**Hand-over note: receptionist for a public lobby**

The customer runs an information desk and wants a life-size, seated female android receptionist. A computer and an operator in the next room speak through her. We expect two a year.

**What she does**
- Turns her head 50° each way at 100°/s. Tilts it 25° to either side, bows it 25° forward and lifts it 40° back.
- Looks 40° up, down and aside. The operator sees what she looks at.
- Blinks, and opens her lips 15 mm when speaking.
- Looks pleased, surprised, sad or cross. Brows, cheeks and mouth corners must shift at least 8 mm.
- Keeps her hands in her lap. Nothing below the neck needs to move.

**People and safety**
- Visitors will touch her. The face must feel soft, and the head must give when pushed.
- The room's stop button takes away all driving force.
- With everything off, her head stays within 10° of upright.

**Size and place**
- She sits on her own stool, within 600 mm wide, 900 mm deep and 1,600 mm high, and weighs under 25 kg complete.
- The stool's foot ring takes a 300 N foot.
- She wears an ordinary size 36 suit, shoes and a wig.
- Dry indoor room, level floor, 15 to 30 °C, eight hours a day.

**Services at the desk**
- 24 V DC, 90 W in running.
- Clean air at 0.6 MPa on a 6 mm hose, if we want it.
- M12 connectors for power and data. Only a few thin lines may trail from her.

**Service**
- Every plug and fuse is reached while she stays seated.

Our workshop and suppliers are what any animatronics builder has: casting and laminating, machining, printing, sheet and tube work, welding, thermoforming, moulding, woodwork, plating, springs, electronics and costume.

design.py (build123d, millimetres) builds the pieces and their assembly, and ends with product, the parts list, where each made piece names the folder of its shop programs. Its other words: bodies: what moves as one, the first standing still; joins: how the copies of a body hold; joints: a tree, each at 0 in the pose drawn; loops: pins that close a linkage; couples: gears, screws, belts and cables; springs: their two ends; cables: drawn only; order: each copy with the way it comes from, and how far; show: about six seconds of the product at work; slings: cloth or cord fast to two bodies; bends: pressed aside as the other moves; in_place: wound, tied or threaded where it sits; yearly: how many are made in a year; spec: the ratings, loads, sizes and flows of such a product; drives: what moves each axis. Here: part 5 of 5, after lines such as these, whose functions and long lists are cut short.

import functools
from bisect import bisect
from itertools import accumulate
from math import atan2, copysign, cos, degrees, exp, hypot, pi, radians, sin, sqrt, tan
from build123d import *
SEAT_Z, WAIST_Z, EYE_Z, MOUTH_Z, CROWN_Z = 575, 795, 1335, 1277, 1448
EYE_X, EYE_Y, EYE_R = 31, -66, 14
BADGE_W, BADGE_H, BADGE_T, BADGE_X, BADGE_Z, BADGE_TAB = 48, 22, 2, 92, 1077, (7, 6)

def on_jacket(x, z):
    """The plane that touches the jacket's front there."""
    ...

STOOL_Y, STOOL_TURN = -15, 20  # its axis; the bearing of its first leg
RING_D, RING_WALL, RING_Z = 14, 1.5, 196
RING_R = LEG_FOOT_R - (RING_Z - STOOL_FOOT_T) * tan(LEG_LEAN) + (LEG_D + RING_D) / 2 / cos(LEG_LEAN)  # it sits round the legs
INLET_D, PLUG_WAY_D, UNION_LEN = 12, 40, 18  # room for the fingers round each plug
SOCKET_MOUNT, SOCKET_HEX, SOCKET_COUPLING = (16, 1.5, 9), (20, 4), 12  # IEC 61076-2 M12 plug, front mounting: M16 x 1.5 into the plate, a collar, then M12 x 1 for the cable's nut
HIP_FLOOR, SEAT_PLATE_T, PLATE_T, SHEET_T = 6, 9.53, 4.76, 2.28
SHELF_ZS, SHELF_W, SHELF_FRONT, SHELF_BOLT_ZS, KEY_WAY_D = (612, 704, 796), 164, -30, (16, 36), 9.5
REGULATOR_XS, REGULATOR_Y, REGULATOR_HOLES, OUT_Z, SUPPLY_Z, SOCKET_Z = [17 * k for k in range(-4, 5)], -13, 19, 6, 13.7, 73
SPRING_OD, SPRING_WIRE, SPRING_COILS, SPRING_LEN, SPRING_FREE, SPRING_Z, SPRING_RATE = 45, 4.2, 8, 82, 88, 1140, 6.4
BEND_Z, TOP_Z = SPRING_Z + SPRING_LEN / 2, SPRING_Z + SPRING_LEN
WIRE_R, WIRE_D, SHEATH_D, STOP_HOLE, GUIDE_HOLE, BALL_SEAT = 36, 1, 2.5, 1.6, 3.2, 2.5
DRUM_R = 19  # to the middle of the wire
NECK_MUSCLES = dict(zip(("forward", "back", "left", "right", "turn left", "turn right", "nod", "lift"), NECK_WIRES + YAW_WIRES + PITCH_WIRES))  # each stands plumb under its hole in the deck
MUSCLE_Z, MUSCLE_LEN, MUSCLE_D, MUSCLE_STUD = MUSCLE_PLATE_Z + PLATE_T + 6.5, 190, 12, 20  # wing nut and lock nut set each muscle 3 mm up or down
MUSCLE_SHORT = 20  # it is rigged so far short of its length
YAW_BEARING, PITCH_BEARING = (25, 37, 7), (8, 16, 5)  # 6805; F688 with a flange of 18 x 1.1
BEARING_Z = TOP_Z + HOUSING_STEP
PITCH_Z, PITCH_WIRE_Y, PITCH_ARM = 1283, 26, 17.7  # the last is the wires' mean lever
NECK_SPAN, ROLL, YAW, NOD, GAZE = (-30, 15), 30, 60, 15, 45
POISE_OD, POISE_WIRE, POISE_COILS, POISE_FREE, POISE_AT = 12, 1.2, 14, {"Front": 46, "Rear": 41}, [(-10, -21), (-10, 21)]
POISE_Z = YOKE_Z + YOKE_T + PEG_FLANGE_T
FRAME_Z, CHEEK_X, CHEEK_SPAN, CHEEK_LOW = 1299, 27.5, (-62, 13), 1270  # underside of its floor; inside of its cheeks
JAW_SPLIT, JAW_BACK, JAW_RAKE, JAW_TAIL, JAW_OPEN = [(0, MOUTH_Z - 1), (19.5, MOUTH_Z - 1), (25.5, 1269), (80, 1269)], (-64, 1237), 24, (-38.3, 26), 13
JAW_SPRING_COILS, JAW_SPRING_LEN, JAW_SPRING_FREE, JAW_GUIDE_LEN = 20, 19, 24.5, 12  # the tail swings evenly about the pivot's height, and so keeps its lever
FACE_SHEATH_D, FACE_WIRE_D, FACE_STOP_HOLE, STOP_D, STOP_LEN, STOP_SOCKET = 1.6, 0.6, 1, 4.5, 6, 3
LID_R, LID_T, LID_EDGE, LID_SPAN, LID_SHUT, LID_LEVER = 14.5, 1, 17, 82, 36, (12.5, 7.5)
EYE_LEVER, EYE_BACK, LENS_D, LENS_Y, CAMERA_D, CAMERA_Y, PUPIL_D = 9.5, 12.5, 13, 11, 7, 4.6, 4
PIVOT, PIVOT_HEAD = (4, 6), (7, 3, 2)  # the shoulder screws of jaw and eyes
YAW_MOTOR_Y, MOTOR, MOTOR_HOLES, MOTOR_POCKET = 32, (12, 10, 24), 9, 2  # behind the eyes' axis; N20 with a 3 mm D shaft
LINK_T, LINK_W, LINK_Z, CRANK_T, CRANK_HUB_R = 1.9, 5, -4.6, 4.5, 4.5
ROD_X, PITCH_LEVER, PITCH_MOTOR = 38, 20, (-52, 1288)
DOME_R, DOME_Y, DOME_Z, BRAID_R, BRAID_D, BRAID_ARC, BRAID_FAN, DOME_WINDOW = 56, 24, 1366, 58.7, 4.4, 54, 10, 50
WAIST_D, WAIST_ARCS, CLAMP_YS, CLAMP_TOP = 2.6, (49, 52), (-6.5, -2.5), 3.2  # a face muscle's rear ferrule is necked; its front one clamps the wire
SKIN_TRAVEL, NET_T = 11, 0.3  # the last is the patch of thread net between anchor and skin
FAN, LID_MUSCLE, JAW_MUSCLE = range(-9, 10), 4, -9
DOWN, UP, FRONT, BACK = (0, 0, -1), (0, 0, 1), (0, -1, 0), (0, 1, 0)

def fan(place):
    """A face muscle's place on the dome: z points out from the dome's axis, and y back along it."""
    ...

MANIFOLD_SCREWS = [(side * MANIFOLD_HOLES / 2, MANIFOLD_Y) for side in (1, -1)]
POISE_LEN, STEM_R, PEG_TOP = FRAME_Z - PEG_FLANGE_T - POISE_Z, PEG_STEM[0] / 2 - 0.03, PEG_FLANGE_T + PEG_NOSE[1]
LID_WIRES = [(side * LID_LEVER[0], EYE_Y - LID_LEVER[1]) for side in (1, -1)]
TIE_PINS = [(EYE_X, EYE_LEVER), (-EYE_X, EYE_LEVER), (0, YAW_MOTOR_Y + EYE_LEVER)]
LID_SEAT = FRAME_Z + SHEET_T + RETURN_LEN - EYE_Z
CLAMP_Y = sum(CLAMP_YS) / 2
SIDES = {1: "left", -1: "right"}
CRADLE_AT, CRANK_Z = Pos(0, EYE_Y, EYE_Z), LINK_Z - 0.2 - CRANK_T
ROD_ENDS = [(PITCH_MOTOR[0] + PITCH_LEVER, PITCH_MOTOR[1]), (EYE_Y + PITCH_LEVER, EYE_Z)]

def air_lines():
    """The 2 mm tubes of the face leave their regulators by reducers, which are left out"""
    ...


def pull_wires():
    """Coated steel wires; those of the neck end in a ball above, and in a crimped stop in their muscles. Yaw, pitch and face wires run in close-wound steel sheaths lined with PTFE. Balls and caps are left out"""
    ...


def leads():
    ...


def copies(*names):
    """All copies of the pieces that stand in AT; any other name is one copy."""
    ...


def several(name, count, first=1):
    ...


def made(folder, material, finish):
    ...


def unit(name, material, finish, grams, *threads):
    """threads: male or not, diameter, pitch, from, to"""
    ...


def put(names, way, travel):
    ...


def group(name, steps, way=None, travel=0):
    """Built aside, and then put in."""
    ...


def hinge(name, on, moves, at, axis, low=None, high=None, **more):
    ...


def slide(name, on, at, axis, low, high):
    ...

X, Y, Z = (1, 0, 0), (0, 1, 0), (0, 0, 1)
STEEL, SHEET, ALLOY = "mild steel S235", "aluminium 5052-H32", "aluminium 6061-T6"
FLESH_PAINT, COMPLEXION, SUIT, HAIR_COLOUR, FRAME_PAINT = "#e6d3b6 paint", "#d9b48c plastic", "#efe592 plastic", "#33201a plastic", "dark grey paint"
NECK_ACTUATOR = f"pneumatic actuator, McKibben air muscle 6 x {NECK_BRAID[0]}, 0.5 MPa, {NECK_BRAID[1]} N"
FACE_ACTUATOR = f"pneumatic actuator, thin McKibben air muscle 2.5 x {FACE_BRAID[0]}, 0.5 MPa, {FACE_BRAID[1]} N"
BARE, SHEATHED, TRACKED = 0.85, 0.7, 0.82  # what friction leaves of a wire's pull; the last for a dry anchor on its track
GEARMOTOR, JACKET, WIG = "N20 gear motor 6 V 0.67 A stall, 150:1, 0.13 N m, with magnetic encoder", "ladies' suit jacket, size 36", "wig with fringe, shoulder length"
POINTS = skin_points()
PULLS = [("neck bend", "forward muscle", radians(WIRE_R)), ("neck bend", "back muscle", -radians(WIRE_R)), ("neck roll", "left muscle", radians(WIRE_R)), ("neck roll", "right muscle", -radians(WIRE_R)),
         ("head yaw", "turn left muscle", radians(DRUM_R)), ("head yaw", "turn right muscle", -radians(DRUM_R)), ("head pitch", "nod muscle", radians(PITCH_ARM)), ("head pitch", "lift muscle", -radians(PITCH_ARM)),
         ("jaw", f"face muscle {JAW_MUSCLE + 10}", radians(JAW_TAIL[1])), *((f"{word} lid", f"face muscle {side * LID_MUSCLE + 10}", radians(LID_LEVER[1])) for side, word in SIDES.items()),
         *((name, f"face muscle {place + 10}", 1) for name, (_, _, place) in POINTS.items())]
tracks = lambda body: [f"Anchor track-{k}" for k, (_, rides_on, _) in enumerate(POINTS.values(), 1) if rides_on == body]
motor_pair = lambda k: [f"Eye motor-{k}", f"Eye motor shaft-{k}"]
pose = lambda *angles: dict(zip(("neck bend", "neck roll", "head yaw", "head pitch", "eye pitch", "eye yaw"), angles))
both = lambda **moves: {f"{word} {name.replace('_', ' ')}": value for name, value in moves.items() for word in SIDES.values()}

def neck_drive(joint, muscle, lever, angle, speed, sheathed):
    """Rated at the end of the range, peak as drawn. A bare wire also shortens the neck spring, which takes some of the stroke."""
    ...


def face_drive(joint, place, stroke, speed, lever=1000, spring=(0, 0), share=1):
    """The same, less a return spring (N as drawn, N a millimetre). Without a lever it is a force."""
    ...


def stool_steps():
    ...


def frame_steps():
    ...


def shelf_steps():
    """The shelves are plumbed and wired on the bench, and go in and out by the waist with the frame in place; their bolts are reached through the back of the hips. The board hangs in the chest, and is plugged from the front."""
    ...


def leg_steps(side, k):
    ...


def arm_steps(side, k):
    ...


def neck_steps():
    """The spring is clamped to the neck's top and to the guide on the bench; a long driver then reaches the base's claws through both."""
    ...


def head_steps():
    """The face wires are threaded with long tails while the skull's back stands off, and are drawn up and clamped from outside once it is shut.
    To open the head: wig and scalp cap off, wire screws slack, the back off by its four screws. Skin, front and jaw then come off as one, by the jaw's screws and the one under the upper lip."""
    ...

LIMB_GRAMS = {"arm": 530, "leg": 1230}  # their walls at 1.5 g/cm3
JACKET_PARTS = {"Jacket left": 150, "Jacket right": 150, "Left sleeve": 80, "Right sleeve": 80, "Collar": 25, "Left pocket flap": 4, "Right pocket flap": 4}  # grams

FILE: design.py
# Every screw in the neck and head is set with thread-locking compound.
STANDARD = {"ISO4762 M8x35": ["Seat bolt"], "ISO4762 M5x16": ["Shoulder screw"], "ISO4762 M5x8": ["Shelf bolt"], "ISO4762 M5x12": ["Base screw"], "ISO4762 M4x8": ["Valve screw", "Panel screw"],
            "ISO4762 M3x12": ["Speaker screw", "Yoke screw"], "ISO4762 M3x10": ["Skull screw", "Guide screw"], "ISO4762 M3x8": ["Manifold screw", "Eye post screw", "Cup screw", "Fairlead screw", "Hatch screw"],
            "ISO4762 M3x6": ["Board screw", "Rim screw", "Cap screw"], "ISO4762 M3x5": ["Regulator screw"],
            "ISO4762 M2x6": ["Sensor screw"], "ISO4762 M2x5": ["Pin screw"], "ISO4762 M1.6x5": ["Yaw motor screw"], "ISO4762 M1.6x4": ["Pitch motor screw"],
            "ISO4026 M3x6": ["Drum screw"], "ISO4026 M2x3": ["Crank screw", "Axle screw", "Wire screw"], "TAPPING 2.9x16": ["Torso screw"], "TAPPING 4.2x9.5": ["Back screw"],
            "TAPPING 3.5x32": ["Fan screw"], "CLINCH M3": ["Skull nut"], "INSERT M3x4": ["Rim insert", "Cap insert", "Hatch insert"], "ISO4032 M3": ["Guide nut"],
            "ISO4032 M4": ["Lock nut"], "DIN315 M4": ["Wing nut"], "ISO4035 M12x1": ["Inlet nut"], "CLINCH M5": ["Clinch nut"], "STANDOFF M3x8": ["Standoff"],
            "ISO2338 2x30": ["Eye axle"], "BEARING 6805": ["Yaw inner ring", "Yaw outer ring"]}
SOCKET_THREAD = (True, *SOCKET_MOUNT[:2], [0, 0, 0], [0, 0, SOCKET_MOUNT[2]])
REGULATOR_THREADS = [(False, 3, 0.5, [0, y, 0], [0, y, 3.5]) for y in (REGULATOR_HOLES / 2, -REGULATOR_HOLES / 2)]

product = {
    "name": "Seated android receptionist",
    "yearly": 2,
    "pieces": {
        **{name: made(name.lower().replace(" ", "_"), material, finish) for material, finish, names in (
            (STEEL, "chrome", ["Stool leg", "Stool foot", "Foot ring", "Stool top"]),
            ("plywood", "beech", ["Seat"]),
            (STEEL, FRAME_PAINT, ["Seat plate", "Post", "Muscle plate", "Neck deck", "Backing plate"]),
            (SHEET, "aluminium", ["Shelf", "Board panel", "Head frame", "Tie link", "Pitch rod"]),
            (ALLOY, "aluminium", ["Neck base", "Neck top", "Yaw drum", "Yoke", "Eye post", "Eye cradle", "Yaw crank", "Pitch crank", "Dowel", "Spring peg"]),
            ("stainless steel 303", "stainless steel", ["Yaw shaft", "Pitch pin"]),
            ("stainless steel 304", "stainless steel", ["Anchor track"]),
            ("brass C260", "brass", ["Spring guide", "Jaw guide"]),
            ("brass C360", "brass", ["Sheath stop"]),
            ("spring steel", "steel", ["Neck spring", "Spring claw", "Front pitch spring", "Rear pitch spring", "Return spring", "Jaw spring"]),
            ("acetal (POM)", "white plastic", ["Wire guide", "Shaft bush"]),
            ("PA6", "white plastic", ["Skin anchor"]),
            ("ABS", "#f4f1e8 plastic", ["Eyeball"]),
            ("acrylic", "#24140c plastic", ["Lens", "Iris"]),
            ("acrylic", "#bcd3c4 plastic", ["Badge"]),
            ("PETG", "#efe9dc plastic", ["Skull front", "Jaw", "Fairlead"]),
            ("PETG", HAIR_COLOUR, ["Scalp cap"]),
            ("PETG", COMPLEXION, ["Skull back", "Left eyelid", "Right eyelid"]),
            ("PETG", FLESH_PAINT, ["Hips", "Torso front", "Chest hatch", "Torso back", "Left hand", "Right hand"]),
            ("rubber", COMPLEXION, ["Face skin", "Neck cover"]),  # the urethane gel of SKIN_GRADE, poured cold; a harder rubber would lock face and neck
            ("FR4", "green plastic", ["Control board"])) for name in names},
        **{name: {"bought": size} for size, names in STANDARD.items() for name in names},
        "Fan": unit("axial fan 80 x 80 x 15, 24 V 2 W, 45 m3/h, with finger guard", "PBT-GF30", "black plastic", 62),
        "Blanking plug": unit("blanking plug for a 6 mm push-in port", "PP", "white plastic", 1),
        "Deck grommet": unit("cable grommet for a 17 hole in 5 mm plate", "rubber", "black rubber", 1.2),
        "Head grommet": unit("cable grommet for a 20 hole in 2.3 mm sheet", "rubber", "black rubber", 1.1),
        "Regulator": unit("electro-pneumatic regulator 24 V 0.12 A, 0.5 MPa, 6 l/min, 0-5 V command, 4 mm push-in ports, with lead potted in", "PA6-GF30", "#d9dad6 plastic", 100, *REGULATOR_THREADS),
        "High-flow regulator": unit("electro-pneumatic regulator 24 V 0.12 A, 0.5 MPa, 20 l/min, 0-5 V command, 4 mm push-in ports, with lead potted in", "PA6-GF30", "#d9dad6 plastic", 120, *REGULATOR_THREADS),
        "Manifold": unit("air manifold, nine 4 mm and two 6 mm push-in ports", ALLOY, "aluminium", 110, *((False, 3, 0.5, [x, 0, 0], [x, 0, 7]) for x, _ in MANIFOLD_SCREWS)),
        "Dump valve": unit("3/2 solenoid valve 24 V 2 W, vents when off, 6 mm push-in ports", ALLOY, "aluminium", 95),
        "Power socket": unit("M12 T-coded panel plug, 4 pins, 24 V 12 A, front mounting M16 x 1.5, with leads", "brass C360", "nickel", 22, SOCKET_THREAD),
        "Data socket": unit("M12 A-coded panel plug, 8 pins, front mounting M16 x 1.5, with leads", "brass C360", "nickel", 22, SOCKET_THREAD),
        "Air union": unit("bulkhead push-in union 6 mm, M12", "brass C360", "nickel", 20, (True, INLET_D, 1, [0, 0, 0], [0, 0, -UNION_LEN])),
        "Loudspeaker": unit("loudspeaker 50 mm 8 ohm 3 W", "steel DC01", "black paint", 60),
        "Neck muscle": unit(NECK_ACTUATOR, "aluminium 6061-T6", "black plastic", 12, (True, 4, 0.7, [0, 0, 0], [0, 0, -MUSCLE_STUD])),
        "Neck muscle end": unit(NECK_ACTUATOR, "aluminium 6061-T6", "black plastic", 5),
        "Wire stop": unit("copper stop sleeve for 1 mm wire rope, crimped", "copper", "copper", 0.3),
        "Angle sensor": unit("Hall angle sensor, on or off axis, 5 V 0.01 A, 0.5 to 4.5 V out, with lead", "PBT-GF30", "black plastic", 1.5),
        "Yaw magnet": unit("sintered NdFeB ring magnet 50 x 42 x 3.5, N45, magnetised across its diameter", "NdFeB", "nickel", 15),
        "Pitch magnet": unit("NdFeB disc magnet 6 x 2.5, magnetised across its diameter", "NdFeB", "nickel", 0.5),
        "Face muscle": unit(FACE_ACTUATOR, "PET", "black plastic", 1.2),
        "Face muscle end": unit(FACE_ACTUATOR, ALLOY, "aluminium", 0.4, (False, 2, 0.4, [0, CLAMP_Y, BRAID_R + CLAMP_TOP], [0, CLAMP_Y, BRAID_R - FACE_WIRE_D])),
        "Eye motor": unit(GEARMOTOR, "steel DC01", "steel", 11, *((False, 1.6, 0.35, [x, 0, 0], [x, 0, -3]) for x in (MOTOR_HOLES / 2, -MOTOR_HOLES / 2))),
        "Eye motor shaft": unit(GEARMOTOR, "stainless steel 304", "steel", 1),
        "Camera": unit("CCD colour camera head 7 mm, 5 V 0.1 A", ALLOY, "black paint", 1),
        **{f"Pitch {ring} ring": unit("flanged ball bearing F688, 8 x 16 x 5", "bearing steel 100Cr6", "steel", grams) for ring, grams in (("inner", 1.5), ("outer", 3.2))},
        **{name: unit("shoulder screw 4 x 6, M3", "stainless steel 304", "steel", 1.7, (True, 3, 0.5, [0, 0, -PIVOT[1]], [0, 0, -12])) for name in ("Jaw screw", "Eye screw")},
        "Rod pin": unit("headed dowel pin 2 m6 x 6", "stainless steel 304", "steel", 0.2),
        **{name: unit("grooved pin ISO 8741, 2 x 6, grooved over half its length", "stainless steel 304", "steel", 0.15) for name in ("Link pin", "Post pin")},
        **{name: unit(JACKET, "fabric", SUIT, grams) for name, grams in JACKET_PARTS.items()},
        **{f"{side} {name}": unit(f"{side.lower()} {name} of a seated ladies' shop mannequin, size 36", "glass-fibre polyester", FLESH_PAINT, grams) for side in ("Left", "Right") for name, grams in LIMB_GRAMS.items()},
        "Button": unit("four-hole button 23 mm", "ABS", "#e9ead8 plastic", 1.2),
        "Skirt": unit("ladies' suit skirt, size 36", "fabric", SUIT, 240),
        "Anchor net": unit("nylon thread net 0.3, cut to a patch", "fabric", "white plastic", 0.01),
        "Skin mesh": unit("nylon stretch mesh 60 g/m2, cut by hand on the mould's core", "fabric", COMPLEXION, 14),  # with the gel in it
        "Wig": unit(WIG, "fabric", HAIR_COLOUR, 130),
        "Wig fringe": unit(WIG, "fabric", HAIR_COLOUR, 20),
        **{f"{side} lashes": unit(f"false eyelashes, {side.lower()}", "fabric", "black plastic", 0.1) for side in ("Left", "Right")},
        **{f"{side} shoe": unit(f"ladies' pump, size 36, {side.lower()}", "leather", "#e9e2cf plastic", 190) for side in ("Left", "Right")},
    },
    "bodies": {
        "frame": ["Seat plate-1"],
        "guide": copies("Wire guide-1", "Guide screw", "Guide nut", *several("Spring claw", 6, 7)),
        "neck": copies("Neck top-1", "Fairlead-1", "Fairlead screw", "Yaw magnet-1", *several("Spring claw", 3, 4), *several("Cup screw", 3, 4), *several("Yaw outer ring", 2)),
        "yoke": copies("Yaw shaft-1", "Shaft bush-1", "Yaw drum-1", "Drum screw", "Yoke-1", "Yoke screw", "Angle sensor", "Sensor screw", "Front pitch spring-1", "Rear pitch spring-1",
                       *several("Spring peg", 2), *several("Yaw inner ring", 2), *several("Pitch outer ring", 2)),
        "head": copies("Head frame-1", "Skull nut", "Head grommet-1", "Spring guide", "Jaw guide", "Sheath stop", "Pin screw", "Jaw screw", "Eye post-1", "Eye post screw", "Post pin", "Eye axle-1", "Axle screw", "Eye motor-2",
                       "Pitch motor screw", "Return spring", "Jaw spring-1", "Skull front-1", "Skull back-1", "Skull screw", "Rim insert", "Rim screw", "Face skin-1", "Skin mesh-1",
                       "Scalp cap-1", "Cap insert", "Cap screw", "Pitch magnet-1", *several("Spring peg", 2, 3), *tracks("head"),
                       "Left lashes-1", "Right lashes-1", "Wig-1", "Wig fringe-1", *several("Pitch pin", 2), *several("Pitch inner ring", 2), *several("Face muscle", len(FAN))),
        "jaw": ["Jaw-1", *tracks("jaw")],
        "pitch crank": ["Pitch crank-1", "Eye motor shaft-2", "Crank screw-2", "Rod pin-1"],
        "pitch rod": ["Pitch rod-1"],
        "cradle": copies("Eye cradle-1", "Eye screw", "Eye motor-1", "Yaw motor screw", "Rod pin-2"),
        "yaw crank": ["Yaw crank-1", "Eye motor shaft-1", "Crank screw-1", "Link pin-3"],
        "tie link": ["Tie link-1"],
        "left eye": ["Eyeball-1", "Iris-1", "Camera-1", "Link pin-1"],
        "right eye": ["Eyeball-2", "Lens-1", "Link pin-2"],
        "left lid": ["Left eyelid-1"],
        "right lid": ["Right eyelid-1"],
        **{name: [f"Skin anchor-{k}", f"Anchor net-{k}"] for k, name in enumerate(POINTS, 1)},
        **{f"{name} muscle": [f"Neck muscle end-{k}", f"Wire stop-{k}"] for k, name in enumerate(NECK_MUSCLES, 1)},
        **{f"face muscle {place + 10}": [f"Face muscle end-{place + 10}", f"Wire screw-{place + 10}"] for place in FAN},
    },
    "joins": [
        *([f"Stool leg-{k}", other, "weld"] for k in range(1, 5) for other in ("Stool top-1", "Foot ring-1", f"Stool foot-{k}")),
        *([name, "Post-1", "weld"] for name in ("Seat plate-1", "Muscle plate-1", "Neck deck-1")),
        # The sheet flows into an undercut of these self-clinching nuts and standoffs, which is left out
        *([nut, f"Shelf-{k // 2 + 1}", "press"] for k, nut in enumerate(copies("Clinch nut"))),
        *([standoff, "Board panel-1", "press"] for standoff in copies("Standoff")),
        *([nut, "Head frame-1", "press"] for nut in copies("Skull nut")), *([insert, "Skull front-1", "press"] for insert in copies("Rim insert")),
        *([insert, "Skull back-1", "press"] for insert in copies("Cap insert")), *([insert, "Torso front-1", "press"] for insert in copies("Hatch insert")),
        ["Shaft bush-1", "Yaw shaft-1", "press"], ["Yaw magnet-1", "Fairlead-1", "glue"], ["Pitch magnet-1", "Pitch pin-1", "glue"],
        *([f"Spring peg-{k}", "Yoke-1" if k < 3 else "Head frame-1", "glue"] for k in range(1, 5)),
        *(join for tube, stop in zip(copies("Spring guide", "Jaw guide"), copies("Sheath stop")) for join in ([tube, "Head frame-1", "glue"], [stop, tube, "glue"])),
        ["Blanking plug-1", f"Manifold-{len(SHELF_ZS)}", "press"],  # the port's collet grips it, and lets go when its ring is pushed
        *([f"{name}-{k}", other, "press"] for k in (1, 2) for name, other in (("Yaw outer ring", "Neck top-1"), ("Yaw inner ring", "Yaw shaft-1"), ("Pitch outer ring", "Yoke-1"), ("Pitch inner ring", f"Pitch pin-{k}"),
                                                                             ("Link pin", f"Eyeball-{k}"))),
        ["Link pin-3", "Yaw crank-1", "press"], *([pin, "Eye post-1", "press"] for pin in copies("Post pin")),
        # A 2 m6 dowel sits too lightly in an H7 hole to stay by itself: these two pass the rod dry, into retaining compound in their holes.
        ["Rod pin-1", "Pitch crank-1", "glue"], ["Rod pin-2", "Eye cradle-1", "glue"],
        ["Iris-1", "Eyeball-1", "glue"], ["Lens-1", "Eyeball-2", "glue"], ["Camera-1", "Eyeball-1", "glue"],
        # The comb takes a muscle's pull; a dab of hot melt keeps it down, and is warmed to change it.
        *([muscle, "Skull back-1", "glue"] for muscle in several("Face muscle", len(FAN))),
        *([track, shell, "glue"] for body, shell in (("head", "Skull front-1"), ("jaw", "Jaw-1")) for track in tracks(body)),
        ["Face skin-1", "Skin mesh-1", "overmould"],
        *(join for k in range(1, len(POINTS) + 1) for join in ([f"Anchor net-{k}", f"Skin anchor-{k}", "glue"], [f"Anchor net-{k}", "Skin mesh-1", "sew"])),
        ["Left lashes-1", "Face skin-1", "glue"], ["Right lashes-1", "Face skin-1", "glue"],
        # Skin, wig and neck cover are held at their edges by tape that peels off for service
        ["Face skin-1", "Skull front-1", "glue"], ["Skin mesh-1", "Jaw-1", "glue"], ["Wig-1", "Face skin-1", "glue"], ["Wig-1", "Scalp cap-1", "glue"], *(["Neck cover-1", other, "glue"] for other in ("Neck deck-1", "Skull back-1", "Face skin-1")),
        *([dowel, shell, "glue"] for k, side in enumerate(("Left", "Right")) for dowels, shells in (
            (several("Dowel", 2, 3 * k + 1), ("Hips-1", f"{side} leg-1")), ([f"Dowel-{3 * k + 3}"], (f"{side} arm-1", f"{side} hand-1"))) for dowel in dowels for shell in shells),
        *([limb, root, "glue"] for side in ("Left", "Right") for limb, root in ((f"{side} leg-1", "Hips-1"), (f"{side} hand-1", f"{side} arm-1"))),
        *([button, "Jacket right-1", "sew"] for button in several("Button", 4)), ["Badge-1", "Jacket left-1", "glue"],
        *([f"Jacket {word}-1", shell, "rests"] for word in SIDES.values() for shell in ("Torso front-1", "Torso back-1")),
    ],
    "joints": [
        hinge("neck bend", "frame", "guide", (0, 0, BEND_Z), X, *NECK_SPAN, flexes="Neck spring-1"),
        hinge("neck roll", "guide", "neck", (0, 0, BEND_Z), Y, -ROLL, ROLL, flexes="Neck spring-1"),
        hinge("head yaw", "neck", "yoke", (0, 0, BEARING_Z + YAW_BEARING[2]), Z, -YAW, YAW),
        hinge("head pitch", "yoke", "head", (0, 0, PITCH_Z), X, -NOD, NOD),
        hinge("jaw", "head", "jaw", (0, 0, PITCH_Z), X, 0, JAW_OPEN),
        # At switching on, each eye motor finds its zero where the tie link meets the frame, 49 degrees up, or the cradle's tongues meet the eyeballs, 50 degrees aside.
        hinge("eye pitch", "head", "pitch crank", (ROD_X - 2, *PITCH_MOTOR), X, -GAZE, GAZE),
        hinge("pitch rod", "pitch crank", "pitch rod", (ROD_X + 1, *ROD_ENDS[0]), X),
        hinge("cradle", "head", "cradle", (0, EYE_Y, EYE_Z), X),
        hinge("eye yaw", "cradle", "yaw crank", (0, EYE_Y + YAW_MOTOR_Y, EYE_Z + CRANK_Z + 2), Z, -GAZE, GAZE),
        hinge("tie link", "yaw crank", "tie link", (0, EYE_Y + TIE_PINS[2][1], EYE_Z + LINK_Z + 1), Z),
        *(hinge(f"{word} eye", "cradle", f"{word} eye", (side * EYE_X, EYE_Y, EYE_Z), Z) for side, word in SIDES.items()),
        *(hinge(f"{word} lid", "head", f"{word} lid", (side * LID_LEVER[0], EYE_Y, EYE_Z), X, 0, LID_SHUT) for side, word in SIDES.items()),
        *(slide(name, body, plane.origin, plane.x_dir, 0, SKIN_TRAVEL) for name, (plane, body, _) in POINTS.items()),
        # A muscle shortens all along its braid
        *(slide(f"{name} muscle", "frame", (x, y, MUSCLE_Z + MUSCLE_LEN - 50), DOWN, -MUSCLE_SHORT, MUSCLE_SHORT) for name, (x, y) in NECK_MUSCLES.items()),
        *(slide(f"face muscle {place + 10}", "head", (fan(place) * Pos(0, 10, BRAID_R)).position, Y, 0, SKIN_TRAVEL) for place in FAN),
    ],
    "loops": [{"between": ["pitch rod", "cradle"], "at": [ROD_X + 1, *ROD_ENDS[1]], "axis": list(X)},
              *({"between": ["tie link", f"{word} eye"], "at": [side * EYE_X, EYE_Y + EYE_LEVER, EYE_Z + LINK_Z + 1], "axis": list(Z)} for side, word in SIDES.items())],
    # Each muscle moves one joint: only the four wires that bend the neck cross it bare.
    "couples": [{"follows": muscle, "drive": joint, "ratio": round(ratio, 3), "cable": True} for joint, muscle, ratio in PULLS],
    # Motors at 5 V: a quarter of stall, and stall. Each axis of neck and head has two opposed muscles, of which one is named
    # The controller closes the loops of head yaw and head pitch on their angle sensors: it shifts the two muscles' pressures apart until the angle is reached, whatever the sheaths' friction.
    # At the ends of their ranges springs, cover and the head's weight ask 1.0 N m of bend, 0.9 of roll and 0.3 of pitch; the cover 0.25 of yaw; skin and weight 0.33 N m of the jaw; skin and mesh 6 N of each anchor.
    "drives": [
        neck_drive("neck bend", 2, WIRE_R, -NECK_SPAN[0], 100, False),
        neck_drive("neck roll", 3, WIRE_R, ROLL, 100, False),
        neck_drive("head yaw", 5, DRUM_R, YAW, 120, True),
        neck_drive("head pitch", 8, PITCH_ARM, NOD, 100, True),
        {"joint": "eye yaw", "by": motor_pair(1), "rated": 0.025, "peak": 0.1, "speed": 500},
        {"joint": "eye pitch", "by": motor_pair(2), "rated": 0.025, "peak": 0.1, "speed": 500},
        face_drive("jaw", JAW_MUSCLE, JAW_TAIL[1] * radians(JAW_OPEN), 80, JAW_TAIL[1], (1.5, 0.27)),
        *(face_drive(f"{word} lid", side * LID_MUSCLE, LID_LEVER[1] * radians(LID_SHUT), 300, LID_LEVER[1], (2.5, 0.21)) for side, word in SIDES.items()),
        *(face_drive(name, place, SKIN_TRAVEL, 50, share=TRACKED) for name, (_, _, place) in POINTS.items()),
    ],
    "springs": [
        {"copy": "Neck spring-1", "from": ["frame", [0, 0, SPRING_Z]], "to": ["neck", [0, 0, TOP_Z]]},
        *({"copy": f"{name} pitch spring-1", "from": ["yoke", [x, y, POISE_Z]], "to": ["head", [x, y, POISE_Z + POISE_LEN]]} for name, (x, y) in zip(POISE_FREE, POISE_AT)),
        *({"copy": f"Return spring-{k}", "from": ["head", [x, y, FRAME_Z + SHEET_T]], "to": [f"{word} lid", [x, y, EYE_Z + LID_SEAT]]} for k, ((x, y), word) in enumerate(zip(LID_WIRES, SIDES.values()), 1)),
        {"copy": "Jaw spring-1", "from": ["jaw", [*JAW_TAIL, FRAME_Z - JAW_SPRING_LEN]], "to": ["head", [*JAW_TAIL, FRAME_Z]]},
    ],
    "slings": [["Neck cover-1", "frame", "head"], ["Face skin-1", "head", "jaw"], ["Skin mesh-1", "head", "jaw"], *([f"Anchor net-{k}", name, "head"] for k, name in enumerate(POINTS, 1))],
    "bends": [["Neck cover-1", other] for other in ("Jaw-1", "Neck top-1", "Fairlead-1")],

    # 24 V, 3.8 A at most, from the room's supply through the power socket and a 5 A fuse: 27 regulators of 0.12 A, each by its own three-core lead, potted into it and plugged into the board, nine behind each 1.5 A fuse, and the fan, 0.08 A, behind one of 0.25 A.
    # 24 V behind the room's stop button, out and back by the same socket, and a 1 A fuse: the dump valve, 0.09 A, by Q1, and U1. Regulators, valve, fan, loudspeaker, camera and sensors have unlike plugs.
    # 5 V, 2 A from U1: controller, four converters for the regulators' commands, camera 0.1 A, two encoders, two angle sensors of 0.01 A on the controller's A0 and A1, and the bridge for both eye motors, 0.56 A each at stall.
    # The stop button cuts motors and commands and drops the valve; the regulators keep their power, see 0 V and empty the muscles. RS-485, video and the loudspeaker's line pass the data socket.
    # Air, 0.6 MPa: union, dump valve, three manifolds with a plug in the last, 27 regulators, one tube to each muscle. A muscle that bends the neck takes about 80 ml of free air for its whole stroke, which its high-flow regulator passes in 0.25 s.
    "cables": air_lines() + pull_wires() + leads(),
    "order": [
        *stool_steps(), put("Hips-1", Z, 20), *group("frame", frame_steps(), Z, 260), put(copies("Seat bolt"), DOWN, 45), *shelf_steps(), *leg_steps(1, 1), *leg_steps(-1, 2), *neck_steps(), *head_steps(),
        *group("chest", [put("Torso front-1", Z, 10), put(copies("Hatch insert"), FRONT, 30)], FRONT, 160), put("Torso back-1", BACK, 130), put(copies("Back screw"), BACK, 30), put(copies("Torso screw"), BACK, 100),
        put("Chest hatch-1", FRONT, 40), put(copies("Hatch screw"), FRONT, 30), *arm_steps(1, 1), *arm_steps(-1, 2),
        # The suit is slit at the back and under the arms, and shut with hook tape; the slits are left out
        *({"put": worn, "in_place": "opened"} for worn in (["Left shoe-1", "Right shoe-1"], ["Skirt-1"], [f"{name}-1" for name in JACKET_PARTS], ["Wig-1", "Wig fringe-1"])),
        put(several("Button", 4), FRONT, 20), put("Badge-1", on_jacket(BADGE_X, BADGE_Z).z_dir, 20),
    ],
    "show": [
        {"move": pose(0, 4, -32, 0, 0, -30), "seconds": 1},
        {"move": {**pose(0, 4, -32, 0, 0, 0), "jaw": 7, **both(smile=7, cheek=5)}, "seconds": 0.7},
        {"move": {**pose(2, 3, -30, 5, 0, 0), "jaw": 1}, "seconds": 0.4},
        {"move": {**pose(2, 0, 32, -3, -12, 25), "jaw": 10, **both(smile=0, cheek=0, inner_brow=8, outer_brow=7)}, "seconds": 1.4},
        {"move": {**pose(9, 0, 0, 7, 15, 0), "jaw": 0, **both(lid=LID_SHUT, inner_brow=0, outer_brow=0)}, "seconds": 1.4},
        {"move": {**pose(0, 0, 0, 0, 0, 0), **both(lid=0)}, "seconds": 1.1},
    ],
    "spec": {"grams": 23100, "volts": 24, "watts": 90, "size": [None, None, CROWN_Z],
             "loads": [{"on": "Foot ring-1", "newtons": 300, "way": list(DOWN), "at": [0, STOOL_Y - RING_R, RING_Z + RING_D / 2]}]},  # a foot on the ring
}
